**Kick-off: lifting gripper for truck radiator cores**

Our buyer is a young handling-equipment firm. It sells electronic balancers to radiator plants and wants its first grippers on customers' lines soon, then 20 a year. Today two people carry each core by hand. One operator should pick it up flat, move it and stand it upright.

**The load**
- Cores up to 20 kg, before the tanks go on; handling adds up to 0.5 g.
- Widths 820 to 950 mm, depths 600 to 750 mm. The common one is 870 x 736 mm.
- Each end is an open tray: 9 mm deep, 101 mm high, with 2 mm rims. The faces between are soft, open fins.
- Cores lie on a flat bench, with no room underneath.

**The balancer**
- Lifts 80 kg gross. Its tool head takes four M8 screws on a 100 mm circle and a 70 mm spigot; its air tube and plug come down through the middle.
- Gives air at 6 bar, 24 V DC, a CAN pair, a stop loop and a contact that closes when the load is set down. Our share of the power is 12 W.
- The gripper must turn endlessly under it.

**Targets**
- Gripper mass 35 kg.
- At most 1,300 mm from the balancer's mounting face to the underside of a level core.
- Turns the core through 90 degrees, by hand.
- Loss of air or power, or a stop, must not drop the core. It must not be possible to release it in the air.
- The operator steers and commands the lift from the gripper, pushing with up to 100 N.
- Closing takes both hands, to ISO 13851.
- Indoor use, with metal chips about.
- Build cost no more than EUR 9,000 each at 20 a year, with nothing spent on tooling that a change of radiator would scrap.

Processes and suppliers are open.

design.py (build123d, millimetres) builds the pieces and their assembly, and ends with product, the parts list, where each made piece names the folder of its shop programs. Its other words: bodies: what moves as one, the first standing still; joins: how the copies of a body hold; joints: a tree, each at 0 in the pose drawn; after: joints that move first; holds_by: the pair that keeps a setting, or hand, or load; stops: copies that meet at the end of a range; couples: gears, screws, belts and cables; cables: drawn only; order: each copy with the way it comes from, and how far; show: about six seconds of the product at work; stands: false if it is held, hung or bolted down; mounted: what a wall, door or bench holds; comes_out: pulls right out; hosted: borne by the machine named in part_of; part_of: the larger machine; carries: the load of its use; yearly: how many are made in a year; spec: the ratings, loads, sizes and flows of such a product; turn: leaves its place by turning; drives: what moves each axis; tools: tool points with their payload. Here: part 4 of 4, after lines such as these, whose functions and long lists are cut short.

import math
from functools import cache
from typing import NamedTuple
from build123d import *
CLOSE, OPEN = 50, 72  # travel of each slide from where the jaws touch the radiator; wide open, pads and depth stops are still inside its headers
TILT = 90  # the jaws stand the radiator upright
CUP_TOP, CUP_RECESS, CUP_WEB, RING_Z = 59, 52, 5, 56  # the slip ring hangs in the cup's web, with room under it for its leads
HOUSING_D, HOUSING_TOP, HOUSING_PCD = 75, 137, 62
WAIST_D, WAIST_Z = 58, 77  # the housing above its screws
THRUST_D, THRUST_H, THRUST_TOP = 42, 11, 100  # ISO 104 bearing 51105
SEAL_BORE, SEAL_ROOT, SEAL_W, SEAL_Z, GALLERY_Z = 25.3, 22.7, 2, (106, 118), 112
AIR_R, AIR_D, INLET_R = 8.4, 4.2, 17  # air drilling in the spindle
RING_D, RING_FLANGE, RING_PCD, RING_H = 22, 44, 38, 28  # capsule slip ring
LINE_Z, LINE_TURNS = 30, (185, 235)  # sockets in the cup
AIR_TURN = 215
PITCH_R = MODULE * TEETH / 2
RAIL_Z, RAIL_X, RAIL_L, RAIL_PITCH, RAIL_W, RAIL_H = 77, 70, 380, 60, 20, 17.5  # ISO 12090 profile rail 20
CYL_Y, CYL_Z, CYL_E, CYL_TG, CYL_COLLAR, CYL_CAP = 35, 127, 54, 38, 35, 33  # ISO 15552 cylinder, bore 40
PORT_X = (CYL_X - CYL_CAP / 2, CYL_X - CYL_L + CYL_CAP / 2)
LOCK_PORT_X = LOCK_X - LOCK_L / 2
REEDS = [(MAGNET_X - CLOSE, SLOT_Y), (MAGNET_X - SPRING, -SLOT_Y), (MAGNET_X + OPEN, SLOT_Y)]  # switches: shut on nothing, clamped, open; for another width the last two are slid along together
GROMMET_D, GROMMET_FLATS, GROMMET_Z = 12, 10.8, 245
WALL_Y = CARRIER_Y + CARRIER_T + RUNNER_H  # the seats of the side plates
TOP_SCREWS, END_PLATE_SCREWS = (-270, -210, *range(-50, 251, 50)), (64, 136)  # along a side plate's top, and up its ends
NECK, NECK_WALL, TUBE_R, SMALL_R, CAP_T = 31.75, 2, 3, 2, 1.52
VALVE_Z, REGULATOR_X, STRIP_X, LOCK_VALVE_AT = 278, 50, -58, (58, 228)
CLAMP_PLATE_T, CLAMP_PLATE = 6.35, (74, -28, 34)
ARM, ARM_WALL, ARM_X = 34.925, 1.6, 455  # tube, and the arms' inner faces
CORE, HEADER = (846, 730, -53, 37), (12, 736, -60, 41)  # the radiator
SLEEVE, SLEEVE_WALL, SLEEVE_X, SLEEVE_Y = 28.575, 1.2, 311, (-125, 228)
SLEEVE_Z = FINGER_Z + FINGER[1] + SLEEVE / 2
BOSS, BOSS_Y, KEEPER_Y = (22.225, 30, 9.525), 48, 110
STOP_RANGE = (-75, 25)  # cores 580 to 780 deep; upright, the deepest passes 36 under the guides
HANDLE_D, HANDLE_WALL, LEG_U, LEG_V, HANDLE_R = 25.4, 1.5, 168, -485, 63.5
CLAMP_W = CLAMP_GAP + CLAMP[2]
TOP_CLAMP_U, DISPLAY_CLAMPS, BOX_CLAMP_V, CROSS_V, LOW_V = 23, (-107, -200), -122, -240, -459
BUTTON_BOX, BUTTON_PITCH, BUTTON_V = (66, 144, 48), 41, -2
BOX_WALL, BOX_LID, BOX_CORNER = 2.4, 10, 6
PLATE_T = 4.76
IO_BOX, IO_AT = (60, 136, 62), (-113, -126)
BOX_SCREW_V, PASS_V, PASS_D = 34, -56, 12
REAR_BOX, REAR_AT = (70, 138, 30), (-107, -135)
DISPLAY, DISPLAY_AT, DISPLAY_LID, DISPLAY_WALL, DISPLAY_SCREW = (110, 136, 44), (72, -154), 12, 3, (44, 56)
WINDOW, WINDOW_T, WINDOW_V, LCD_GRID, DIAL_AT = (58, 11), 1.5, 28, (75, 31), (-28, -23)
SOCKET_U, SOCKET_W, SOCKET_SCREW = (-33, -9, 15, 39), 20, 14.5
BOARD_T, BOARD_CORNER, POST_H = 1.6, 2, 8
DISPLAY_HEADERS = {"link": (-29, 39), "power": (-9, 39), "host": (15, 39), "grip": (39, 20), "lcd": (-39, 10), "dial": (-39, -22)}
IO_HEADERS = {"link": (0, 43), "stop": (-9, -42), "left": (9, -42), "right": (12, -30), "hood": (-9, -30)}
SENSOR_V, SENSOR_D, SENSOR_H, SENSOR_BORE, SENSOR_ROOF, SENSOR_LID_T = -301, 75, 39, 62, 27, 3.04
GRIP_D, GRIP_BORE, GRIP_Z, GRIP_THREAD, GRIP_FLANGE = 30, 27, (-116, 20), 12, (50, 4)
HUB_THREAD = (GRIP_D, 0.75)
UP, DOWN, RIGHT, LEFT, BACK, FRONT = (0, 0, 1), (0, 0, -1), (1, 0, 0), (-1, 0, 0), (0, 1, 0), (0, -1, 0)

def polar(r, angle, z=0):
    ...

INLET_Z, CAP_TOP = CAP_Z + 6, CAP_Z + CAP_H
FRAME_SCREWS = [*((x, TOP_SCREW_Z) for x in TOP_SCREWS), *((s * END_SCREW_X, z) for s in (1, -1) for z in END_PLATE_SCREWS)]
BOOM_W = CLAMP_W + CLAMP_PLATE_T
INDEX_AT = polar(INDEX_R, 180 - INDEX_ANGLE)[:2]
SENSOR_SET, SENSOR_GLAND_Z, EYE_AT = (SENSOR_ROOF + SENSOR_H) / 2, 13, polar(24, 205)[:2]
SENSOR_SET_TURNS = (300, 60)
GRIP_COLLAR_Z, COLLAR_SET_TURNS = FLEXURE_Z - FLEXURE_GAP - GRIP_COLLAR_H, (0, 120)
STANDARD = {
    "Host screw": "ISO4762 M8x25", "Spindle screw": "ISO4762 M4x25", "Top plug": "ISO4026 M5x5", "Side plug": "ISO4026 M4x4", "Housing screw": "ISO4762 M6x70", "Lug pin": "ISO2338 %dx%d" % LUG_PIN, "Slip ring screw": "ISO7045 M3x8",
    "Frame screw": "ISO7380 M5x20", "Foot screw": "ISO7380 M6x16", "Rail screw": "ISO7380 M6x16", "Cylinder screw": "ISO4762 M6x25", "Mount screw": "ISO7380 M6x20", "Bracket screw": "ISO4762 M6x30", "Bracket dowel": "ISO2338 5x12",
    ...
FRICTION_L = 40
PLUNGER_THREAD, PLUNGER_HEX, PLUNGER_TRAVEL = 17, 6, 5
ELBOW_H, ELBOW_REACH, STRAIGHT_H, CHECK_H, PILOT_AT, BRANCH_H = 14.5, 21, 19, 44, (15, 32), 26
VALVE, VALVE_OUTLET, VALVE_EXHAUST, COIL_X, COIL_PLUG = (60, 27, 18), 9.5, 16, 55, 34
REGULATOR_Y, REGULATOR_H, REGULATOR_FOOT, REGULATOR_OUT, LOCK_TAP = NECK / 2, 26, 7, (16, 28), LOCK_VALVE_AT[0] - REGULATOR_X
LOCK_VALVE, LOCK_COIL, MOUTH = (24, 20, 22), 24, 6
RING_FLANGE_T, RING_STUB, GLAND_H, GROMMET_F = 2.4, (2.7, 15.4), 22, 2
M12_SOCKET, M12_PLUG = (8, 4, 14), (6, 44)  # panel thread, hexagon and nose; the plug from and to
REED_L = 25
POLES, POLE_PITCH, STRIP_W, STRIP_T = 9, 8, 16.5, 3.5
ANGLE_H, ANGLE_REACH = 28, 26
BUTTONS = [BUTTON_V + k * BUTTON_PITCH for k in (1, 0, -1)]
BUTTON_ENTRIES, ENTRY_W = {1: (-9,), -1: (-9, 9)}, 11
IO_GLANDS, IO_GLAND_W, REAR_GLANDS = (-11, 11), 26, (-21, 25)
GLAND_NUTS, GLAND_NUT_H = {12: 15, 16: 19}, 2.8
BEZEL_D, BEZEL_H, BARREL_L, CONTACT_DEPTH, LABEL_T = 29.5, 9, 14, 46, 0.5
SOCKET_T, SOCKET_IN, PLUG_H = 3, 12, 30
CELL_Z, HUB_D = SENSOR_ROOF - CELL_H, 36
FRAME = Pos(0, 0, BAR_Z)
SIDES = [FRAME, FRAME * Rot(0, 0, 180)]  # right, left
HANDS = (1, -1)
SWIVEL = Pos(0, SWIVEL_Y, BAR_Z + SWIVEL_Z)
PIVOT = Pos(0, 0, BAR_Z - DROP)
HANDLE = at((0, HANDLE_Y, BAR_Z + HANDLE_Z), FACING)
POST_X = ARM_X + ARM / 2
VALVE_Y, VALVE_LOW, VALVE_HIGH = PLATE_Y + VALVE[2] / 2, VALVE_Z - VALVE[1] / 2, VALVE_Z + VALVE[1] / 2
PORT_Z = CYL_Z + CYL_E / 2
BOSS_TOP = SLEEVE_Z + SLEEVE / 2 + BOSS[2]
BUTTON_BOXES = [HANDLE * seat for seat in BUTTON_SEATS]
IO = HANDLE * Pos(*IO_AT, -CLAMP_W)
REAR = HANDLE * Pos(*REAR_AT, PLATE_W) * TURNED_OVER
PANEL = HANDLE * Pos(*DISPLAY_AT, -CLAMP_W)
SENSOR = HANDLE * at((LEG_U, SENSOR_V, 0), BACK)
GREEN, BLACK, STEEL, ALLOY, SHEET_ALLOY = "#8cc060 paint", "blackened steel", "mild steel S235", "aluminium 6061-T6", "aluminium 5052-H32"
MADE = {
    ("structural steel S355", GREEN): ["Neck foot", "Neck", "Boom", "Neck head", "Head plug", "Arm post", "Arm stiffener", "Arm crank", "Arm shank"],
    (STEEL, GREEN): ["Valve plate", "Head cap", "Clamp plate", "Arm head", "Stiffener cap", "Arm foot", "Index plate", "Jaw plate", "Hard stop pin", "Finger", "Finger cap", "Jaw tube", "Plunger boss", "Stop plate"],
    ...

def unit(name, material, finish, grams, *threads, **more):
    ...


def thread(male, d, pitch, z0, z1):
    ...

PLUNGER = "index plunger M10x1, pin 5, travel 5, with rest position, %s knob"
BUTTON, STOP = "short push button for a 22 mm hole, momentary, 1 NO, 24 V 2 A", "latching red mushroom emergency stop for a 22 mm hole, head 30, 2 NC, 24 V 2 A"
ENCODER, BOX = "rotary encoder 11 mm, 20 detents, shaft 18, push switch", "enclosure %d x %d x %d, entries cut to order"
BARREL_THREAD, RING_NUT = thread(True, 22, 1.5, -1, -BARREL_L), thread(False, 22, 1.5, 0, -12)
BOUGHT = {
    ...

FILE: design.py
    "Bar end cap": unit("round ribbed plug for a 25 mm bore", "LDPE", "black plastic", 3), "Stop bar cap": unit("square tube plug 1 inch", "LDPE", "black plastic", 3),
    "Handlebar plug": unit("ribbed rubber tube plug 1 inch", "rubber", "black rubber", 3),
    "Cover knob": unit("flat knurled knob 27, stud M5 x 6", "pa6 on a steel stud", "black plastic", 7, thread(True, 5, 0.8, 0, -6)),
    "Hood grommet": unit("rubber grommet for a 12 mm hole, 12 x 8, 1.5 mm panel", "rubber", "black rubber", 1, flexible=True),
    "Blind grommet": unit("closed rubber grommet for a 12 mm hole, 1.5 mm panel", "rubber", "black rubber", 1, flexible=True),
    **{name: unit("snap-in strain relief for a 6 mm cable, 12 mm hole with 10.8 flats, 120 N", "pa6", "black plastic", 1.6) for name in ("Box bushing", "Hood bushing")},
    **{f"M{d} gland nut": unit(f"hex lock nut M{d}x1.5, {across} across flats, 2.8 high", "brass", "nickel", grams, thread(False, d, 1.5, 0, GLAND_NUT_H)) for (d, across), grams in zip(GLAND_NUTS.items(), (2, 3))},
    "Terminal strip": unit("terminal strip, 9 poles, 2.5 mm2, 450 V, 24 A", "pa6", "white plastic", 20),
    "Pivot bush": unit("flanged composite bush 20 x 23 x 11.5, flange 30", "mild steel strip with sintered bronze and PTFE lining", "tin-plated steel", 12),
    "Friction screw": unit("thrust screw M8 x 40 with brass tip", "steel", "zinc steel", 20, thread(True, 8, 1.25, 3, FRICTION_L)),
    **{name: unit(PLUNGER % knob, "steel", finish, 10, thread(True, 10, 1, -1, -PLUNGER_THREAD)) for name, knob, finish in (("Tilt plunger", "slim", "zinc steel"), ("Stop plunger", "mushroom", BLACK))},
    "Tilt plunger pin": unit(PLUNGER % "slim", "hardened steel pin with a pa6 knob", "#8a2a2a plastic", 10), "Stop plunger pin": unit(PLUNGER % "mushroom", "hardened steel pin with a pa6 knob", "black plastic", 11),
    "Keeper pin": unit("slotted spring pin ISO 8752 4 x 30", "spring steel", "oiled spring steel", 2),
    "Radiator": unit("truck radiator core 870 x 736 x 90", "brass and copper", "#2c3590 paint", 19000, prop=True),
    "Crossbar sleeve": unit("spiral-wound foam rubber grip tube 15 x 25, cut to length", "foam rubber", "black rubber", 25), "Grip": unit("ribbed rubber grip 30 x 110 with flange", "rubber", "black rubber", 40),
    "Cable tie": unit("cable tie 4.8 x 200, nylon, 220 N", "pa66", "natural white nylon", 1, flexible=True),
    **{name: unit(what, "pa6", finish, 4, thread(True, 12, 1.5, 0, -length)) for name, what, finish, length in (
        ("Box gland", "cable gland M12, IP68", "black plastic", 8), ("Sensor gland", "conduit gland M12 for 10 mm conduit", "black plastic", 6))},
    **{name: unit(what, "pa6", finish, 7, thread(True, 16, 1.5, 0, -length)) for name, what, finish, length in (
        ("Side gland", "cable gland M16, IP68", "#8ea2d8 plastic", 8), ("Plug gland", "cable gland M16, short thread, IP68", "#8ea2d8 plastic", 7), ("Angle gland", "angled cable gland M16, IP68", "#a8b0d8 plastic", 8),
        ("Vent plug", "pressure balance plug M16", "black plastic", 8), ("Conduit fitting", "conduit fitting M16 for 10 mm conduit", "black plastic", 7))},
    **{f"{hand} button box": unit("die-cast " + BOX % BUTTON_BOX, "aluminium", GREEN, 190) for hand in ("Right", "Left")},
    "Button box lid": unit("die-cast lid 66 x 144 with three 22 mm holes", "aluminium", "#dfe2ee paint", 78),
    "IO box": unit(BOX % IO_BOX, "ABS", GREEN, 100), "IO box lid": unit("ABS lid 60 x 136", "ABS", "white plastic", 30),
    "Terminal box": unit(BOX % REAR_BOX, "ABS", GREEN, 65), "Terminal box lid": unit("ABS lid 70 x 138", "ABS", "black plastic", 34),
    "Bright bezel": unit(BUTTON, "zinc", "chrome", 14, BARREL_THREAD), "Black bezel": unit(BUTTON, "pa66", "black plastic", 8, BARREL_THREAD),
    **{f"{colour} button": unit(BUTTON, "pc", f"{finish} plastic", 3) for colour, finish in (("Blue", "#3a50a8"), ("White", "white"), ("Red", "#f0406a"), ("Black", "black"))},
    "Contact block": unit(BUTTON, "pa66", "dark grey plastic", 20, RING_NUT), "Stop contacts": unit(STOP, "pa66", "dark grey plastic", 30, RING_NUT),
    "Stop collar": unit(STOP, "pa6", "black plastic", 10, BARREL_THREAD), "Stop head": unit(STOP, "pa6", "#d81818 plastic", 9),
    "Stop ring": unit("yellow legend ring 44 for a 22 mm button", "PVC", "#c8c040 plastic", 1),
    "Panel socket": unit("square panel socket 21 mm, 12 pins, 50 V, 5 A, keyed", "pc", "black plastic", 14),
    "Cable plug": unit("square cable plug 21 mm, 12 pins, 50 V, 5 A, keyed", "pc", "black plastic", 18, thread(False, 16, 1.5, PLUG_H, PLUG_H - 8)),
    "LCD": unit("character LCD module 1601, 16 x 1, 80 x 36, 5 V", "glass and epoxy board", "#5a6a5a plastic", 33),
    "Encoder": unit(ENCODER, "zinc steel", "zinc steel", 5, thread(True, 7, 0.75, 0.5, 7)), "Encoder shaft": unit(ENCODER, "aluminium", "aluminium", 1),
    "Encoder nut": unit("panel nut M7 x 0.75", "steel", "zinc steel", 0.7, thread(False, 7, 0.75, 0, 2)), "Dial": unit("push-on control knob 20 for a 6 mm shaft", "ABS", "black plastic", 4),
    "Load cell": unit("ring load cell 56 x 27, 200 N, with overload stops, full bridge 350 ohm, hub M30 x 0.75", "aluminium", "aluminium", 55, thread(False, *HUB_THREAD, GRIP_Z[1] - GRIP_THREAD + 2, GRIP_Z[1])),
    "Hand sensor": unit("diffuse optical sensor M5, 24 V, PNP", "stainless steel", "stainless steel", 1.5, thread(True, 5, 0.5, 0, 9))}


# ---------------------------------------------------------------- order of assembly
def copies(name, first=1, last=None):
    return [f"{name}-{k}" for k in range(first, (last or first) + 1)]


def share(name, k, each=1):
    """The right (0) or left (1) side's copies."""
    return copies(name, k * each + 1, (k + 1) * each)


def way_of(place, way=UP):
    return [round(c, 4) for c in (place * Pos(*way)).position - place.position]


def put(names, way=None, travel=40):
    return {"put": names, **({"from": list(way), "travel": travel} if way else {})}


def group(name, steps, way, travel):
    return [{"group": name, "steps": steps}, put(["@" + name], way, travel)]


def named(steps):
    return [name for step in steps for name in (named(step["steps"]) if "steps" in step else step["put"]) if name[0] != "@"]


FORWARD, BEHIND, ALONG, DOWN_LEG = (way_of(HANDLE, way) for way in (UP, DOWN, BACK, FRONT))


def cylinder_steps(k):
    out, back = (HANDS[k], 0, 0), (-HANDS[k], 0, 0)
    return [put(share("Cylinder", k) + share("Piston rod", k)), put(copies("Cylinder mount", 2 * k + 1), out, 90), put(copies("Cylinder screw", 8 * k + 1, 8 * k + 4), out, 90),
            put(copies("Cylinder mount", 2 * k + 2), back), put(copies("Cylinder screw", 8 * k + 5, 8 * k + 8), back), put(share("Buffer nut", k), out, 70), put(share("Shut buffer", k), out, 70),
            put(share("Rod nut", k), out), put(share("Rod coupler", k), out), put(share("Cylinder elbow", k) + share("Lock fitting", k), UP, 20), *([put(copies("Cylinder switch", 1, 3), UP)] if k == 0 else [])]


def slide_steps(k):
    s = HANDS[k]
    return [put(share("Slide bar", k)), put(share("Bar dowel", k, 2), UP), put(share("Carrier", k), UP), put(share("Bar screw", k, 2), UP, 110),
            put(share("Drive lug", k), (s, 0, 0)), put(share("Lug screw", k, 2), (s, 0, 0)), put(share("Bar end cap", k), (-s, 0, 0)),
            put(share("Arm dowel", k, 2), (s, 0, 0)), put(share("Rack", k), (0, -s, 0)), put(share("Rack screw", k, 2), (0, s, 0)),
            put(share("Rail", k) + share("Runner", k, 2), (0, s, 0)), put(share("Runner screw", k, 8), (0, -s, 0))]


def stop_steps(k):
    return [put(share("Stop bar", k)), put(share("Stop plug", k), BACK), put(share("Stop plate", k), BACK), put(share("Stop screw", k, 2), BACK), put(share("Stop pad", k), FRONT, 20)]


def jaw_steps(k):
    out, inward = (HANDS[k], 0, 0), (-HANDS[k], 0, 0)
    return [put(share("Jaw plate", k)), put(share("Finger", k, 2), inward), put(share("Finger cap", k, 2), inward), put(share("Jaw tube", k), UP), put(share("Plunger boss", k), UP), put(share("Hard stop pin", k), out),
            put(share("Pivot pin", k), out), put(share("Pivot screw", k, 4), inward), put(share("Pad spacer", k, 4), DOWN), put(share("Pad", k, 2), DOWN),
            put(share("Pad screw", k, 4), DOWN, 60), put(share("Pad nut", k, 4), UP), put(share("Lip", k, 2), inward, 20), put(share("Lip screw", k, 4), out), put(share("Jaw lining", k, 2), inward, 20),
            *group(f"depth stop {k + 1}", stop_steps(k), BACK, 450), put(share("Keeper pin", k), inward), put(share("Stop bar cap", k), FRONT),
            put(copies("Plunger nut", 2 * k + 2), UP), put(share("Stop plunger", k) + share("Stop plunger pin", k), UP)]


def arm_steps(k):
    out, inward = (HANDS[k], 0, 0), (-HANDS[k], 0, 0)
    return [put(share("Arm head", k)), put(share("Arm post", k), DOWN), put(share("Arm stiffener", k), out), put(share("Stiffener cap", k), out), put(share("Arm crank", k), DOWN), put(share("Arm shank", k), DOWN),
            put(share("Arm foot", k), DOWN), put(share("Index plate", k), inward), put(copies("Pivot bush", 2 * k + 1), inward), put(copies("Pivot bush", 2 * k + 2), out),
            *group(f"jaw {k + 1}", jaw_steps(k), inward, 70), put(share("Pivot washer", k), out), put(share("Washer screw", k), out), put(share("Friction nut", k), FRONT),
            put(share("Friction screw", k), FRONT, 50), put(copies("Plunger nut", 2 * k + 1), out, 60), put(share("Tilt plunger", k) + share("Tilt plunger pin", k), out, 60)]


def button_steps(k):
    hand, face, rear = ("Right", "Left")[k], way_of(BUTTON_BOXES[k]), way_of(BUTTON_BOXES[k], DOWN)
    heads = [[put([f"Bright bezel-{n + 1}", f"{colour} button-1"], face) for n, colour in enumerate(("Blue", "White", "Red"))],
             [put(["Stop ring-1"], face), put(["Stop collar-1", "Stop head-1"], face), *(put([f"Black bezel-{n}", f"Black button-{n}"], face) for n in (1, 2))]][k]
    contacts = [copies("Contact block", 1, 3), ["Stop contacts-1", *copies("Contact block", 4, 5)]][k]
    lid = [[3 * c for c in face], way_of(BUTTON_BOXES[k], (-14 * HANDS[k], 0, 0)), [60 * c for c in face]]  # it comes in beside the clamp and the grip
    return [put([f"{hand} button box-1"]), put([copies("Box bushing"), copies("Box bushing", 2, 3)][k], ALONG), put(share("Box backing", k), face, 60),
            put([f"{hand} button arm-1"], DOWN_LEG), put(share("Button box screw", k, 2), DOWN_LEG),
            {"group": f"buttons {k + 1}", "steps": [put(share("Button box lid", k)), *heads, put(contacts, rear)]}, {"put": [f"@buttons {k + 1}"], "path": lid}, put(share("Box lid screw", k, 4), face)]


def radial(angle, place=SWIVEL):
    return way_of(place, polar(1, angle))


GRIP_STEPS = [
    put(["Grip tube-1"]), put(copies("Flexure washer", 1, 3), DOWN_LEG), put(["Grip flexure-1"], DOWN_LEG), put(copies("Flexure screw", 1, 3), DOWN_LEG), put(copies("Flexure washer", 4, 6), DOWN_LEG), put(["Grip collar-1"], DOWN_LEG),
    put(copies("Flexure screw", 4, 6), ALONG), put(["Grip-1"], ALONG, 140)]
SENSOR_STEPS = [
    put(["Sensor head-1"]), put(["Sensor gland-1"], BEHIND), put(["Load cell-1"], DOWN_LEG), put(copies("Cell screw", 1, 3), DOWN_LEG), put(["Sensor lid-1"], DOWN_LEG),
    put(copies("Sensor lid screw", 1, 3) + ["Hand sensor-1"], DOWN_LEG), *group("grip", GRIP_STEPS, DOWN_LEG, 40)]
DISPLAY_STEPS = [
    put(["Display box-1"]), put([f"Display insert-{k}" for k in (1, 3, 5, 7)], BEHIND), put([f"Display insert-{k}" for k in (2, 4, 6, 8)], FORWARD), put(["Display board-1"], FORWARD, 50), put(copies("Board screw", 1, 4), FORWARD, 50),
    put(copies("Panel socket", 1, 4), ALONG), put(copies("Socket screw", 1, 8), ALONG), put(copies("Cable plug", 1, 4), ALONG), put(copies("Plug gland", 1, 3) + ["Conduit fitting-1"], ALONG),
    *group("display lid", [put(["Display lid-1"]), put(["Window-1"], BEHIND), put(["LCD-1"], BEHIND), put(copies("LCD screw", 1, 4), BEHIND), put(["Encoder-1", "Encoder shaft-1"], BEHIND), put(["Encoder nut-1"], FORWARD),
                           put(["Dial-1"], FORWARD)], FORWARD, 30),
    put(copies("Display lid screw", 1, 4), FORWARD), put(["Display plate-1"], BEHIND), put(copies("Display screw", 1, 4), BEHIND), put(copies("Clamp half", 12, 13), FORWARD, 80)]
IO_STEPS = [
    put(["IO box-1"]), put(["Angle gland-1"], ALONG), put(copies("Box gland", 1, 2), DOWN_LEG), put(["Box plate-1"], BEHIND), put(["Terminal box-1"], BEHIND), put(["Box gland-3"], DOWN_LEG), put(["Side gland-1", "Vent plug-1"], RIGHT),
    *({"put": names, "path": [[14 * c for c in inward], [70 * c for c in out]]} for names, inward, out in (
        (["M16 gland nut-1"], DOWN_LEG, FORWARD), (copies("M12 gland nut", 1, 2), ALONG, FORWARD), (["M12 gland nut-3"], ALONG, BEHIND), (copies("M16 gland nut", 2, 3), LEFT, BEHIND))),
    put(copies("Box screw", 1, 2), FORWARD, 80), put(copies("Box nut", 1, 2), BEHIND), put(["IO board-1"], FORWARD, 70), put(copies("Board screw", 5, 8), FORWARD, 70), put(["IO box lid-1"], FORWARD),
    put(copies("Box lid screw", 9, 12), FORWARD), put(["Terminal box lid-1"], BEHIND), put(copies("Box lid screw", 13, 16), BEHIND), put(["Clamp half-14"], FORWARD, 80)]
HANDLE_STEPS = [
    put(["Handlebar-1"]), *group("sensing grip", SENSOR_STEPS, DOWN_LEG, 240), put(copies("Handlebar plug", 1, 2), DOWN_LEG),
    *(put(copies(name, k + 1), radial(a, SENSOR)) for name, turns in (("Sensor set screw", SENSOR_SET_TURNS), ("Collar set screw", COLLAR_SET_TURNS)) for k, a in enumerate(turns)),
    *group("display", DISPLAY_STEPS, BEHIND, 90), *group("input and output", IO_STEPS, BEHIND, 90), put(copies("Clamp half", 3, 5), FORWARD), put(copies("Plate clamp screw", 1, 6), FORWARD, 60), put(copies("Plate clamp nut", 1, 6), BEHIND),
    *group("crossbar", [put(["Crossbar-1"]), put(["Crossbar sleeve-1"], RIGHT, 280), put(["Crossbar end-1"], RIGHT), put(["Crossbar end-2"], LEFT), put(copies("Crossbar screw", 1, 2), BEHIND)], BEHIND, 60),
    *(step for k in (0, 1) for step in group(f"button box {k + 1}", button_steps(k), BEHIND, 90)), put(copies("Clamp half", 6, 9), FORWARD), put(copies("Block clamp screw", 1, 8), FORWARD, 60)]
CUP_STEPS = [  # the stator's leads go to the sockets through the cup's open end, before the flange shuts it
    put(["Slip ring cup-1"]), put(["Slip ring case-1", "Slip ring rotor-1"], UP), put(copies("Slip ring screw", 1, 3), UP), *(put(copies("Line socket", k + 1), radial(a)) for k, a in enumerate(LINE_TURNS))]
SPINDLE_STEPS = [  # the rotor's leads are drawn up the spindle as the cup goes on, and are crimped to the host socket last
    put(["Host flange-1"]), put(["Spindle-1"], UP, 110), put(copies("Spindle screw", 1, 4), UP), put(["Top plug-1"], UP), put(["Side plug-1"], RIGHT), put(["Air inlet-1"], UP),
    put(["Radial bearing inner ring-1", "Radial bearing outer ring-1"], DOWN, 90), put(["Swivel seal-2"], DOWN, 70), put(["Swivel seal-1"], DOWN, 60), put(["Swivel housing-1"], DOWN, 90),
    put(["Thrust housing washer-1", "Thrust balls-1", "Thrust shaft washer-1"], DOWN, 60), put(["Support ring-1"], DOWN), put(["Lower bearing inner ring-1", "Lower bearing outer ring-1"], DOWN),
    put(["Tab washer-1"], DOWN), put(["Spindle nut-1"], DOWN), put(["Air outlet-1"], radial(AIR_TURN)), *group("slip ring", CUP_STEPS, DOWN, 40),
    *group("coupling", [put(["Swivel flange-1"]), put(["Stem-1"], UP, 80)], DOWN, 40), put(copies("Housing screw", 1, 4), DOWN, 80), put(["Host socket-1"], UP)]
PINION_STEPS = [
    put(["Pinion-1"]), *(put([f"Pinion bearing inner ring-{k}", f"Pinion bearing outer ring-{k}"], DOWN) for k in (1, 2)), put(["Pinion spacer-1"], UP), put(["Pinion spacer-2"], DOWN), put(["Pinion bracket-1"], UP), put(["Pinion axle-1"], DOWN, 50),
    put(copies("Bracket dowel", 1, 2), UP)]
NECK_STEPS = [
    put(["Neck foot-1"]), put(["Neck-1"], UP), put(["Valve plate-1"], BACK), put(["Neck head-1"], UP), put(["Head plug-1"], FRONT, 140), put(["Head cap-1"], FRONT), put(["Head cap-2"], BACK),
    put(["Boom-1"], FRONT), put(["Clamp plate-1"], FORWARD)]
ORDER = [
    put(["Top plate-1"]), *group("neck", NECK_STEPS, UP, 40), put(copies("Foot screw", 1, 4), DOWN),
    *(step for k in (0, 1) for step in group(f"cylinder {k + 1}", cylinder_steps(k), DOWN, 130)), put(copies("Mount screw", 1, 8), UP),
    *group("pinion", PINION_STEPS, DOWN, 130), put(copies("Bracket screw", 1, 2), UP), put(copies("Check valve", 1, 2), UP, 30),

    put(["Side plate-1"], BACK), put(copies("Frame screw", 1, len(TOP_SCREWS)), BACK), put(["End plate-1"], RIGHT), put(["End plate-2"], LEFT), put(copies("Frame screw", len(TOP_SCREWS) + 1, len(FRAME_SCREWS)), BACK),
    put(["Side plate-2"], FRONT), put(share("Frame screw", 1, len(FRAME_SCREWS)), FRONT),
    *(step for k, s in enumerate(HANDS) for step in (*group(f"slide {k + 1}", slide_steps(k), DOWN, 200), put(share("Rail screw", k, 7), (0, s, 0)))),
    *(step for k, s in enumerate(HANDS) for step in (
        {"group": f"guide {k + 1}", "steps": [put(share("Outer guide", k)), put(share("Inner guide", k), (0, -s, 0)), put(share("Guide nut", k, 4), UP)]}, {"put": [f"@guide {k + 1}"], "path": [[0, 0, -12], [s * 440, 0, 0]]},
        put(copies("Guide screw", 6 * k + 1, 6 * k + 3), (0, s, 0)), put(copies("Guide screw", 6 * k + 4, 6 * k + 6), (0, -s, 0)),
        put(copies("Wiper", 2 * k + 1), (-s, 0, 0), 360), put(copies("Wiper", 2 * k + 2), (s, 0, 0), 220), put(share("Wiper screw", k, 2), (0, -s, 0)))),
    *group("valve", [put(["Valve-1"]), put(copies("Exhaust throttle", 1, 2), UP), put(["Valve elbow-1"], UP), put(["Closing branch-1", "Opening branch-1"], DOWN)], BACK, 60), put(copies("Valve screw", 1, 2), BACK),
    put(["Regulator-1", "Lock valve-1", "Terminal strip-1"], FRONT), put(copies("Regulator screw", 1, 2) + copies("Lock valve screw", 1, 2) + copies("Strip screw", 1, 2), FRONT, 70),
    *(step for k, s in enumerate(HANDS) for step in (
        *group(f"cover {k + 1}", [put(share("Cover", k)), put(share("Cover nut", k, 2), DOWN, 10)], (0, s, 0), 90), put(copies("Cover screw", 2 * k + 1), (s, 0, 0)), put(copies("Cover screw", 2 * k + 2), (-s, 0, 0)))),
    put(copies("Cover knob", 1, 8), DOWN, 80), put(["Hood-1"], BACK, 90), put(["Hood bushing-1", "Hood grommet-1", *copies("Blind grommet", 1, 2)], FRONT, 90), put(["Hood-2"], FRONT, 90), put(copies("Hood screw", 1, 4), UP),
    put(copies("Clamp half", 10, 11), FORWARD), *group("handlebar", HANDLE_STEPS, FORWARD, 120), put(copies("Clamp half", 1, 2), FORWARD), put(copies("Top clamp screw", 1, 4), FORWARD, 60),
    {"put": ["Cable tie-1"], "in_place": "tied"}, *group("swivel", SPINDLE_STEPS, UP, 60), *group("lug", [put(["Torque lug-1"]), put(["Lug pin-1"], UP)], DOWN, 70),
    put(["Cross bolt-1"], LEFT, 60), put(["Dome nut-1"], RIGHT), *(put(copies("Line plug", k + 1), radial(a)) for k, a in enumerate(LINE_TURNS)),
    {"put": copies("Host screw", 1, 2), "path": [[0, 0, -30], [60, 60, 0]]}, {"put": copies("Host screw", 3, 4), "path": [[0, 0, -30], [-60, -60, 0]]},
    *group("arm 1", arm_steps(0), RIGHT, 60), put(["Arm screw-1"], RIGHT, 100),
    {"put": ["Radiator-1"], "path": [[-15, 0, 0], [0, 0, -200]]},  # in use the jaws open for it; here the second arm closes on it
    {"group": "arm 2", "steps": arm_steps(1)}, {"put": ["@arm 2"], "path": [[-60, 0, 0], [0, 0, 10], [-200, 0, 0]]}, put(["Arm screw-2"], LEFT, 100)]

# ---------------------------------------------------------------- what moves as one
BODIES = {"host": ["Host flange-1", "Spindle-1", "Air inlet-1", "Host socket-1", "Radial bearing inner ring-1", "Thrust shaft washer-1", "Support ring-1", "Lower bearing inner ring-1", "Tab washer-1", "Spindle nut-1", "Slip ring rotor-1",
                   *copies("Host screw", 1, 4), *copies("Spindle screw", 1, 4), "Top plug-1", "Side plug-1", *copies("Swivel seal", 1, 2)],
          "pinion": ["Pinion-1", *copies("Pinion bearing outer ring", 1, 2)], "cage": ["Thrust balls-1"], "radiator": ["Radiator-1"]}
HAND_NAMES = ("right", "left")
for k, hand in enumerate(HAND_NAMES):
    BODIES[f"{hand} tilt pin"], BODIES[f"{hand} stop pin"] = share("Tilt plunger pin", k), share("Stop plunger pin", k)
    for body, names in (("depth stop", named(stop_steps(k)) + share("Stop bar cap", k)), ("jaw", named(jaw_steps(k)) + share("Pivot washer", k) + share("Washer screw", k)),
                        ("arm", named(slide_steps(k) + arm_steps(k)) + share("Arm screw", k) + share("Piston rod", k) + share("Rod nut", k) + share("Rod coupler", k))):
        BODIES[f"{hand} {body}"] = [name for name in names if name not in sum(BODIES.values(), share("Rail", k))]
BODIES["frame"] = [name for name in named(ORDER) if name not in sum(BODIES.values(), [])]


def pairs(how, first, second, count=1, each=1):
    """Joins each of count copies of second to its own copies of first."""
    return [[name, f"{second}-{k + 1}", how] for k in range(count) for name in share(first, k, each)]


JOINS = [
    *pairs("weld", "Neck", "Neck foot"), *pairs("weld", "Valve plate", "Neck"),
    *pairs("weld", "Neck head", "Neck"), *pairs("weld", "Head plug", "Neck head"), *pairs("weld", "Head cap", "Neck head", 1, 2), *pairs("weld", "Boom", "Neck"), *pairs("weld", "Clamp plate", "Boom"),
    *(join for first, second in (("Arm post", "Arm head"), ("Arm stiffener", "Arm head"), ("Arm stiffener", "Arm post"), ("Stiffener cap", "Arm stiffener"),
                                 ("Arm crank", "Arm post"), ("Arm shank", "Arm crank"), ("Arm foot", "Arm shank"), ("Index plate", "Arm foot"), ("Hard stop pin", "Jaw plate"), ("Plunger boss", "Jaw tube"),
                                 ("Stop plug", "Stop bar"), ("Inner guide", "Outer guide")) for join in pairs("weld", first, second, 2)),
    *pairs("weld", "Finger", "Jaw plate", 2, 2), *pairs("weld", "Finger", "Jaw tube", 2, 2), *pairs("weld", "Finger cap", "Finger", 4),
    *pairs("press", "Radial bearing inner ring", "Spindle"), *pairs("press", "Radial bearing outer ring", "Swivel housing"), *pairs("press", "Stem", "Swivel flange"), *pairs("press", "Slip ring rotor", "Spindle"),
    *pairs("press", "Lower bearing inner ring", "Spindle"), *pairs("press", "Lug pin", "Torque lug"), *pairs("press", "Bracket dowel", "Pinion bracket", 1, 2), *pairs("press", "Bar dowel", "Slide bar", 2, 2),
    *pairs("press", "Pinion bearing outer ring", "Pinion", 1, 2), *pairs("press", "Bar end cap", "Slide bar", 2),
    *pairs("press", "Arm dowel", "Slide bar", 2, 2), *([f"Guide nut-{n + 1}", f"{('Outer', 'Inner')[n // 2 % 2]} guide-{n // 4 + 1}", "press"] for n in range(8)), *pairs("press", "Cover nut", "Cover", 2, 2), *pairs("press", "Pivot bush", "Arm foot", 2, 2),
    *pairs("press", "Keeper pin", "Jaw tube", 2), *pairs("press", "Stop bar cap", "Stop bar", 2), *pairs("press", "Handlebar plug", "Handlebar", 1, 2),
    *pairs("press", "Display insert", "Display box", 1, 8), *pairs("press", "Cable plug", "Panel socket", 4),  # the inserts are melted in, and the plugs latch
    *pairs("press", "Dial", "Encoder shaft"), *pairs("press", "Grip", "Grip tube"), *pairs("press", "Crossbar sleeve", "Crossbar"),
    ["Box bushing-1", "Right button box-1", "snap"], *([name, "Left button box-1", "snap"] for name in copies("Box bushing", 2, 3)),
    *pairs("snap", "Cylinder switch", "Cylinder", 1, 3),  # dropped into its slot and held there by its own grub screw
    *pairs("glue", "Jaw lining", "Lip", 4), *pairs("glue", "Stop pad", "Stop plate", 2), *pairs("glue", "Window", "Display lid"),
    *pairs("clamp", "Clamp half", "Handlebar", 1, 14), *pairs("clamp", "Crossbar end", "Handlebar", 1, 2), *pairs("clamp", "Right button arm", "Handlebar"), *pairs("clamp", "Left button arm", "Handlebar"),
    *pairs("tie", "Cable tie", "Clamp plate")]


def spot(place, *p):
    return [round(c, 3) for c in (place * Pos(*p)).position]


CLEAR_OF_JAWS = 500
EMPTY = {"right slide": OPEN, "set down.slide": CLEAR_OF_JAWS}  # the jaws are open, and the radiator is left below


def hand_joints(k):
    hand, s = HAND_NAMES[k], HANDS[k]
    return [{"name": f"{hand} slide", "type": "slide", "on": "frame", "moves": f"{hand} arm", "at": spot(SIDES[k], RAIL_X, WALL_Y - RAIL_H / 2, RAIL_Z), "axis": [s, 0, 0], "range": [-CLOSE, OPEN]},
            {"name": f"{hand} tilt pin", "type": "slide", "on": f"{hand} arm", "moves": f"{hand} tilt pin", "at": spot(PIVOT, s * ARM_X, *INDEX_AT), "axis": [s, 0, 0], "range": [0, PLUNGER_TRAVEL],
             "holds_by": share("Tilt plunger", k) + share("Tilt plunger pin", k)},
            {"name": f"{hand} tilt", "type": "hinge", "on": f"{hand} arm", "moves": f"{hand} jaw", "at": spot(PIVOT, s * POST_X, 0, 0), "axis": [-1, 0, 0], "range": [0, TILT],
             "after": {f"{hand} tilt pin": PLUNGER_TRAVEL, **EMPTY},  # one jaw turns alone only when empty; with the radiator clamped, both turn together
             "holds_by": share("Tilt plunger pin", k) + share("Jaw plate", k)},
            {"name": f"{hand} stop pin", "type": "slide", "on": f"{hand} jaw", "moves": f"{hand} stop pin", "at": spot(PIVOT, s * SLEEVE_X, BOSS_Y, BOSS_TOP), "axis": [0, 0, 1], "range": [0, PLUNGER_TRAVEL],
             "holds_by": share("Stop plunger", k) + share("Stop plunger pin", k)},
            {"name": f"{hand} depth stop", "type": "slide", "on": f"{hand} jaw", "moves": f"{hand} depth stop", "at": spot(PIVOT, s * SLEEVE_X, BOSS_Y, SLEEVE_Z), "axis": [0, 1, 0], "range": list(STOP_RANGE),
             "after": {f"{hand} stop pin": PLUNGER_TRAVEL, **EMPTY}, "holds_by": share("Stop plunger pin", k) + share("Stop bar", k)}]


def hand_stops(k):
    hand = HAND_NAMES[k]
    return [{"joint": f"{hand} {joint}", "at": end, "between": share(first, k) + share(second, k)} for joint, end, first, second in (
        ("slide", -CLOSE, "Drive lug", "Shut buffer"), ("slide", OPEN, "Piston rod", "Cylinder"), ("tilt", 0, "Hard stop pin", "Index plate"), ("tilt", TILT, "Hard stop pin", "Index plate"),
        *(("depth stop", end, "Stop bar", "Keeper pin") for end in STOP_RANGE))]


def both(joint, value):
    return {f"{hand} {joint}": value for hand in HAND_NAMES}


# Supply: the balancer gives 24 V DC, 2 A, a CAN pair, its stop loop and its no-load contact at the host socket, and air at 6 bar at the air inlet; all pass the swivel.
#   5 V rails: one regulator on each board, 0.1 A, for controller, CAN transceiver, bridge amplifier, LCD and dial.
#   CAN pair: line socket 2 > signal cable > display board > link cable > IO board, which terminates it. A TVS array clamps it at each of the three board plugs.
#   Closing coil (24 V, 0.1 A): stop relay > enable button (left box) > close button (right box) > hood cable > terminal strip > coil.
#   Opening coil (24 V, 0.1 A): stop relay > enable button > open button > no-load relay > hood cable > terminal strip > coil.
#   Lock valve (24 V, 0.1 A): fed through diodes from either coil, so the rod locks are free only while the jaws are being moved.
#   All three coils return through one transistor, a second channel: the controller reads back both relays and every button, and opens it if one sticks, or if open and close are pressed together.
#   Cylinders: air line > regulator block > throttle elbow > exhaust-centre valve > check valves. Rod locks: air line > lock valve.
#     The jaws start to close against a vented chamber, so the elbow meters the air in: it is set to 27 l/min, and the exhaust throttles then trim the speed each way.
#     At rest the valve vents the opening side and the pilots, the check valves keep the clamping air, and the springs of the locks grip the rods.
#     Neither valve has a manual override, so nothing frees the jaws without current.
#   Cylinder switches and pressure switch: IO board's inputs, by the hood cable. Float button: likewise, by the left button cable. They close to 0 V.
#   Stop button: one contact drops the stop relay, and with it all three coils; the relay holds itself, and comes back only with the reset button (right box).
#     The other opens the balancer's stop loop, by link cable, signal cable and line socket 2.
#   Load cell and hand sensor: display board's bridge amplifier and input, by the conduit from plug 4.
def cable(d, *legs, r=0, finish="black rubber", body="frame"):
    """Runs through the corners of each leg (a place, then points in it), bent to radius r, or to a corner's fourth number."""
    points, radii = zip(*((Vector(spot(place, *p[:3])), (*p[3:], r or 3.2 * d)[0]) for place, *corners in legs for p in corners))
    ways = [(b - a).normalized() for a, b in zip(points, points[1:])]
    through = [(points[0], ways[0])]
    for p, radius, before, after in zip(points[1:], radii[1:], ways, ways[1:]):
        lead = radius * math.tan(math.radians(before.get_angle(after)) / 2)
        through += [(p - before * lead, before), (p + after * lead, after)]
    through.append((points[-1], ways[-1]))
    apart = [b for a, b in zip([(Vector(0, 0, -1), None)] + through, through) if (b[0] - a[0]).length > 0.3]
    return {"d": d, "finish": finish, "through": [[body, [round(c, 2) for c in p], [round(c, 4) for c in way]] for p, way in apart]}


def air(d, *corners):
    return cable(d, (FRAME, *corners), r=3.05 * d, finish="#2a5ad0 plastic")


def wire(d, place, *corners):
    return cable(d, (place, *corners), finish="grey plastic")


TIE_AT = [(CLAMP_PLATE[2] + 3.2 + v, CLAMP_PLATE_T / 2 - BOOM_W + w) for v, w in ((0, 3.2), (0, -3.2), (6.5, 0))]
PLUG_U, PLUG_V, PLUG_OUT = [DISPLAY_AT[0] + u for u in SOCKET_U], DISPLAY_AT[1] + DISPLAY[1] / 2 + PLUG_H - 8, SOCKET_W - CLAMP_W
MOUTH_Z, LOCK_Z, CHECK_Z = VALVE_LOW - BRANCH_H + 10, PORT_Z + STRAIGHT_H - 11, PORT_Z + CHECK_H - 10
PILOT_Y, PILOT_Z, ELBOW_X, ELBOW_Z = CYL_Y + PILOT_AT[0] - 8, PORT_Z + PILOT_AT[1], PORT_X[1] + ELBOW_REACH - 11, PORT_Z + ELBOW_H
POLE_X, POLE_Y = [STRIP_X + (k - (POLES - 1) / 2) * POLE_PITCH for k in range(POLES)], NECK / 2 - 4
POLE_LOW, POLE_HIGH = VALVE_Z - STRIP_W / 2, VALVE_Z + STRIP_W / 2
MINUS_X, RETURN_X = POLE_X[3:5]  # the common poles: 0 V for the switches, and the return of the coils
IO_TOP, PANEL_TOP, ENTRY_V, BLOCK_Z = BOX_WALL + POST_H + BOARD_T, DISPLAY_WALL + POST_H + BOARD_T, BUTTON_BOX[1] / 2 - 12, BUTTON_BOX[2] + BOX_LID - CONTACT_DEPTH
RING_END, LINE_END = RING_Z + RING_FLANGE_T - RING_H, HOUSING_D / 2 + M12_PLUG[1]
LOCK_U, LOCK_V = LOCK_VALVE_AT
LINES = [
    cable(5, (SWIVEL, (0, 0, CAP_TOP - 4), (0, 0, RING_Z + RING_STUB[1])), body="host"),
    *(wire(2.2, SWIVEL, polar(3, a, RING_END), polar(3, a, RING_END - 8), polar(17, a, RING_END - 8), polar(22, a, LINE_Z - 2), polar(HOUSING_D / 2 - M12_SOCKET[0], a, LINE_Z - 2)) for a in LINE_TURNS),
    cable(6, (SWIVEL, polar(LINE_END, LINE_TURNS[0], LINE_Z), (*polar(140, LINE_TURNS[0], LINE_Z), 70)), (FRAME, (-176, -185, 524, 40), (-132, -205, 436, 110)),
          (HANDLE, (-48, *TIE_AT[0], 80), (30, *TIE_AT[0]), (PLUG_U[1], 20, -23), (PLUG_U[1], -8, -23), (PLUG_U[1], -22, PLUG_OUT), (PLUG_U[1], PLUG_V, PLUG_OUT)), r=18.5),
    cable(6, (SWIVEL, polar(LINE_END, LINE_TURNS[1], LINE_Z), (*polar(125, LINE_TURNS[1], LINE_Z), 130)), (FRAME, (-164, -195, 529, 34), (-132, -195, 444, 85)),
          (HANDLE, (-48, *TIE_AT[1], 70), (30, *TIE_AT[1]), (58, 18, -32), (80, -8, -28), (PLUG_U[2], -22, PLUG_OUT), (PLUG_U[2], PLUG_V, PLUG_OUT)), r=18.5),
    cable(6, (SWIVEL, polar(WAIST_D / 2 + 8, AIR_TURN, GALLERY_Z), (*polar(125, AIR_TURN, GALLERY_Z), 60)), (FRAME, (-106, -160, 462, 110)), (HANDLE, (-45, *TIE_AT[2], 70), (REGULATOR_X, *TIE_AT[2])),
          (FRAME, (REGULATOR_X, 0, 385), (REGULATOR_X, 0, VALVE_Z + REGULATOR_H - 9)), r=30),
    cable(6, (HANDLE, (PLUG_U[0], PLUG_V, PLUG_OUT), (PLUG_U[0], -16, PLUG_OUT), (54, -20, -45), (-45, -20, -45), (-66, -30, 9.6), (IO_AT[0] + 6, -30, 9.6)), r=18.5),
    cable(10, (HANDLE, (PLUG_U[3], PLUG_V, PLUG_OUT), (PLUG_U[3], -14, PLUG_OUT), (146, -14, -48), (158, -235, -50), (88, -246, -84), (96, SENSOR_V + SENSOR_GLAND_Z, -145),
                (LEG_U, SENSOR_V + SENSOR_GLAND_Z, -145), (LEG_U, SENSOR_V + SENSOR_GLAND_Z, -SENSOR_BORE / 2 - 1)), r=30.5),
    *(cable(6, (IO, (u, -IO_BOX[1] / 2 + 6, IO_GLAND_W), (u, -100, IO_GLAND_W)), (HANDLE, (bow, -259, 9)), (BUTTON_BOXES[1], (entry, 92, ENTRY_W), (entry, ENTRY_V, ENTRY_W)), r=18.5)
      for u, bow, entry in zip(IO_GLANDS, (-143, -128), BUTTON_ENTRIES[-1])),
    cable(6, (REAR, (-27, REAR_GLANDS[0], 15), (-88, REAR_GLANDS[0], 15)), (HANDLE, (-28, -205, -33), (-24, CROSS_V, -30)), (BUTTON_BOXES[0], (-9, 141, ENTRY_W), (-9, ENTRY_V, ENTRY_W)), r=18.5),
    cable(6, (REAR, (0, -61, 15), (0, -114, 15), (10, -114, 90)), (FRAME, (-135, -70, GROMMET_Z), (-135, 0, GROMMET_Z), (-92, 0, GROMMET_Z), (POLE_X[5], POLE_Y - 2, GROMMET_Z), (POLE_X[5], POLE_Y - 2, POLE_LOW)), r=18.5)]
TUBES = [
    air(6, (REGULATOR_X + REGULATOR_OUT[0], 4, VALVE_Z + REGULATOR_OUT[1]), (REGULATOR_X + REGULATOR_OUT[0], VALVE_Y, VALVE_Z + REGULATOR_OUT[1]), (ELBOW_REACH - 11, VALVE_Y, VALVE_HIGH + ELBOW_H)),
    air(6, (22.5, VALVE_Y, MOUTH_Z), (22.5, VALVE_Y, 228), (PORT_X[0], CYL_Y, 208), (PORT_X[0], CYL_Y, CHECK_Z)),
    air(6, (9.5, VALVE_Y, MOUTH_Z), (9.5, VALVE_Y, 218), (-PORT_X[0], VALVE_Y, 218), (-PORT_X[0], -CYL_Y, 218), (-PORT_X[0], -CYL_Y, CHECK_Z)),
    air(6, (-22.5, VALVE_Y + 16, MOUTH_Z), (-22.5, VALVE_Y + 16, 197), (-88, CYL_Y, ELBOW_Z), (ELBOW_X, CYL_Y, ELBOW_Z)),
    air(6, (-9.5, VALVE_Y + 16, MOUTH_Z), (-9.5, VALVE_Y + 16, 214), (48, VALVE_Y + 20, 214), (48, -CYL_Y, 192), (88, -CYL_Y, ELBOW_Z), (-ELBOW_X, -CYL_Y, ELBOW_Z)),
    air(4, (-9.5, VALVE_Y + 28, MOUTH_Z), (-9.5, VALVE_Y + 28, 225), (-9.5, 65, PILOT_Z), (PORT_X[0], 65, PILOT_Z), (PORT_X[0], PILOT_Y, PILOT_Z)),
    air(4, (-22.5, VALVE_Y + 28, MOUTH_Z), (-22.5, VALVE_Y + 28, 210), (-65, VALVE_Y + 28, 210), (-65, -65, PILOT_Z), (-PORT_X[0], -65, PILOT_Z), (-PORT_X[0], -PILOT_Y, PILOT_Z)),
    air(4, (LOCK_U, 0, VALVE_Z - 17), (LOCK_U, 0, LOCK_V + 7)),
    air(4, (LOCK_U, 0, LOCK_V - 7), (LOCK_U, 0, 200), (LOCK_PORT_X, CYL_Y, 195), (LOCK_PORT_X, CYL_Y, LOCK_Z)),
    air(4, (LOCK_U, -3, LOCK_V), (LOCK_U, -CYL_Y, LOCK_V), (-LOCK_PORT_X, -CYL_Y, LOCK_V), (-LOCK_PORT_X, -CYL_Y, LOCK_Z))]
COIL_WAYS = [((-COIL_X, VALVE_Y, VALVE_Z - COIL_PLUG), (-COIL_X, VALVE_Y, 234), (-COIL_X - 12, -16, 234), (-COIL_X - 12, -16, 304)),
             ((COIL_X, VALVE_Y, VALVE_Z - COIL_PLUG), (COIL_X, VALVE_Y, 238), (84, VALVE_Y + 4, 238), (84, VALVE_Y, 308), (84, -22, 308)),
             ((90, NECK / 2 - LOCK_VALVE[2] + 1, LOCK_V), (90, -28, LOCK_V), (90, -28, 312))]  # closing, opening and lock coil
WIRES = [
    *(wire(1.3, FRAME, (x + s * REED_L / 2, CYL_Y + y, z), (x + s * 18, CYL_Y + y, z), (rise + dx, CYL_Y + y, 160), (rise + dx, CYL_Y + y, 200), (pole, POLE_Y, 240), (pole, POLE_Y, POLE_LOW + 4))
      for (x, y), s, rise, own in zip(REEDS, (1, 1, -1), (-92, -56, -74), POLE_X) for z, dx, pole in ((153.8, 0, own), (152.4, 1.5, MINUS_X))),
    *(wire(1.3, FRAME, *((x + d, y, z) for x, y, z in way), (pole, way[-1][1] + d, way[-1][2]), (pole, POLE_Y, way[-1][2]), (pole, POLE_Y, POLE_HIGH - 4))
      for way, own in zip(COIL_WAYS, POLE_X[5:]) for d, pole in ((0.8, own), (-0.8, RETURN_X))),
    *(wire(1.3, FRAME, (REGULATOR_X - 25, NECK / 2 - 23, VALVE_Z + z), (REGULATOR_X - 25, -24, VALVE_Z + z), (pole, -24, 298), (pole, POLE_Y, 298), (pole, POLE_Y, POLE_HIGH - 4))
      for z, pole in ((14, POLE_X[8]), (16, MINUS_X))),
    *(wire(3, PANEL, (u, DISPLAY[1] / 2 - SOCKET_IN, SOCKET_W + 3), (*DISPLAY_HEADERS[name], SOCKET_W + 3), (*DISPLAY_HEADERS[name], PANEL_TOP)) for u, name in zip(SOCKET_U, ("link", "power", "host", "grip"))),
    *(wire(2.4, PANEL, (*p, DISPLAY[2] + z), (*p, 34), (*DISPLAY_HEADERS[name], 22), (*DISPLAY_HEADERS[name], PANEL_TOP)) for p, z, name in (((-30, WINDOW_V - 12), 1 - BOARD_T, "lcd"), (DIAL_AT, 2.5, "dial"))),
    wire(2, IO, (6, IO_BOX[1] / 2 + ANGLE_H, IO_GLAND_W), (-1, IO_BOX[1] / 2 + ANGLE_H, IO_GLAND_W), (*IO_HEADERS["link"], IO_GLAND_W), (*IO_HEADERS["link"], IO_TOP)),
    *(wire(3, IO, (u, -IO_BOX[1] / 2 + 6, IO_GLAND_W), (*IO_HEADERS[name], IO_GLAND_W), (*IO_HEADERS[name], IO_TOP)) for u, name in zip(IO_GLANDS, ("stop", "left"))),
    *(cable(2.4, (IO, (*IO_HEADERS[name], IO_TOP), (*IO_HEADERS[name], 36), (u, PASS_V, 36), (u, PASS_V, -PLATE_T - 15)), (REAR, *ends), finish="grey plastic")
      for name, u, ends in (("right", 2.5, ((-12, REAR_GLANDS[0], 15), (-27, REAR_GLANDS[0], 15))), ("hood", -2.5, ((0, -61, 15),)))),
    *(wire(1.2, box, (u, ENTRY_V, ENTRY_W), (u, 57, 6), (u + 2 * lead, v + 8, 6), (u + 2 * lead, v + 8, BLOCK_Z))
      for box, entries in zip(BUTTON_BOXES, ((-9, -9, -9), (-9, 9, 9))) for u, v in zip(entries, BUTTONS) for lead in HANDS),
    wire(1.5, SENSOR, (0, SENSOR_BORE / 2 + 1, SENSOR_GLAND_Z - 1), (0, HUB_D / 2, SENSOR_GLAND_Z - 1)),
    wire(1.5, SENSOR, (0, SENSOR_BORE / 2 + 1, SENSOR_GLAND_Z - 3), (0, 24, 9), (-20, 17, 7), (-26, 0, 7), (EYE_AT[0] - 0.6, EYE_AT[1] + 2.4, 7))]

product = {
    "name": "Radiator lifting gripper", "yearly": 20, "part_of": "electronic balancer", "stands": False,
    "mounted": ["Host flange-1", *copies("Host screw", 1, 4)],
    "pieces": {**{name: {"folder": name.lower().replace(" ", "_"), "material": material, "finish": finish} for (material, finish), names in MADE.items() for name in names},
               **BOUGHT, "Host screw": {"bought": STANDARD["Host screw"], "hosted": True}},
    "bodies": BODIES, "joins": JOINS,
    "joints": [{"name": "swivel", "type": "hinge", "on": "host", "moves": "frame", "at": spot(SWIVEL, 0, 0, THRUST_TOP), "axis": [0, 0, 1]},
               {"name": "cage", "type": "hinge", "on": "frame", "moves": "cage", "at": spot(SWIVEL, 0, 0, THRUST_TOP), "axis": [0, 0, 1]},  # the balls roll round at half the swivel's speed
               {"name": "pinion", "type": "hinge", "on": "frame", "moves": "pinion", "at": spot(FRAME, 0, 0, RAIL_Z), "axis": [0, 0, -1]},
               *hand_joints(0), *hand_joints(1),
               # The radiator is no link: it turns with the jaws while they grip it, and is left behind once they are open
               {"name": "set down", "type": "turn-slide", "on": "frame", "moves": "radiator", "at": spot(PIVOT, 0, 0, 0), "axis": list(DOWN), "about": list(LEFT), "range": {"slide": [0, CLEAR_OF_JAWS], "turn": [0, TILT]},
                "after": EMPTY, "comes_out": True, "holds_by": ["Jaw lining-1", "Radiator-1"]}],
    "stops": hand_stops(0) + hand_stops(1),
    "couples": [{"follows": "pinion", "drive": "right slide", "ratio": math.degrees(1 / PITCH_R), "between": ["Pinion-1", "Rack-1"]},
                {"follows": "left slide", "drive": "pinion", "ratio": math.radians(PITCH_R), "between": ["Rack-2", "Pinion-1"]}],
    "drives": [{"joint": f"{hand} slide", "by": share("Cylinder", k) + share("Piston rod", k), "rated": 633, "peak": 633, "speed": 80, "brake": True} for k, hand in enumerate(HAND_NAMES)],  # the clamping pull; opening gives 754 N
    "tools": [{"on": "Jaw lining-1", "at": spot(PIVOT, 0, 0, (CORE[2] + CORE[3]) / 2), "payload_kg": 20}],
    "carries": [{"on": copies("Jaw lining", 1, 4), "newtons": 300}, {"on": ["Lip-1", "Lip-3"], "newtons": 300}],  # by friction, 760 N at 6 bar; the rims come down on the upper lips if that fails
    "cables": LINES + TUBES + WIRES, "order": ORDER,
    "show": [{"move": {"swivel": 40, **both("tilt pin", PLUNGER_TRAVEL)}, "seconds": 1}, {"move": {**both("tilt", TILT), "set down.turn": TILT}, "seconds": 1.2},
             {"move": {**both("tilt", 0), "set down.turn": 0, "swivel": 0}, "seconds": 1.2}, {"move": both("tilt pin", 0), "seconds": 0.3}, {"move": {"right slide": OPEN}, "seconds": 0.9},
             {"move": {"set down.slide": 140}, "seconds": 0.6}, {"move": {"set down.slide": 0}, "seconds": 0.6}, {"move": {"right slide": 0}, "seconds": 0.9}],
    "spec": {"grams": 35000, "volts": 24, "watts": 12, "mates": [["Host flange-1", "PCD 100"]],
             "flows": [{"of": "air", "bar": 6, "in": spot(SWIVEL, INLET_R, 0, CAP_TOP + STRAIGHT_H - 3), "out": spot(SWIVEL, *polar(WAIST_D / 2 + STRAIGHT_H - 3, AIR_TURN, GALLERY_Z)), "bore": 2.5}]},
}
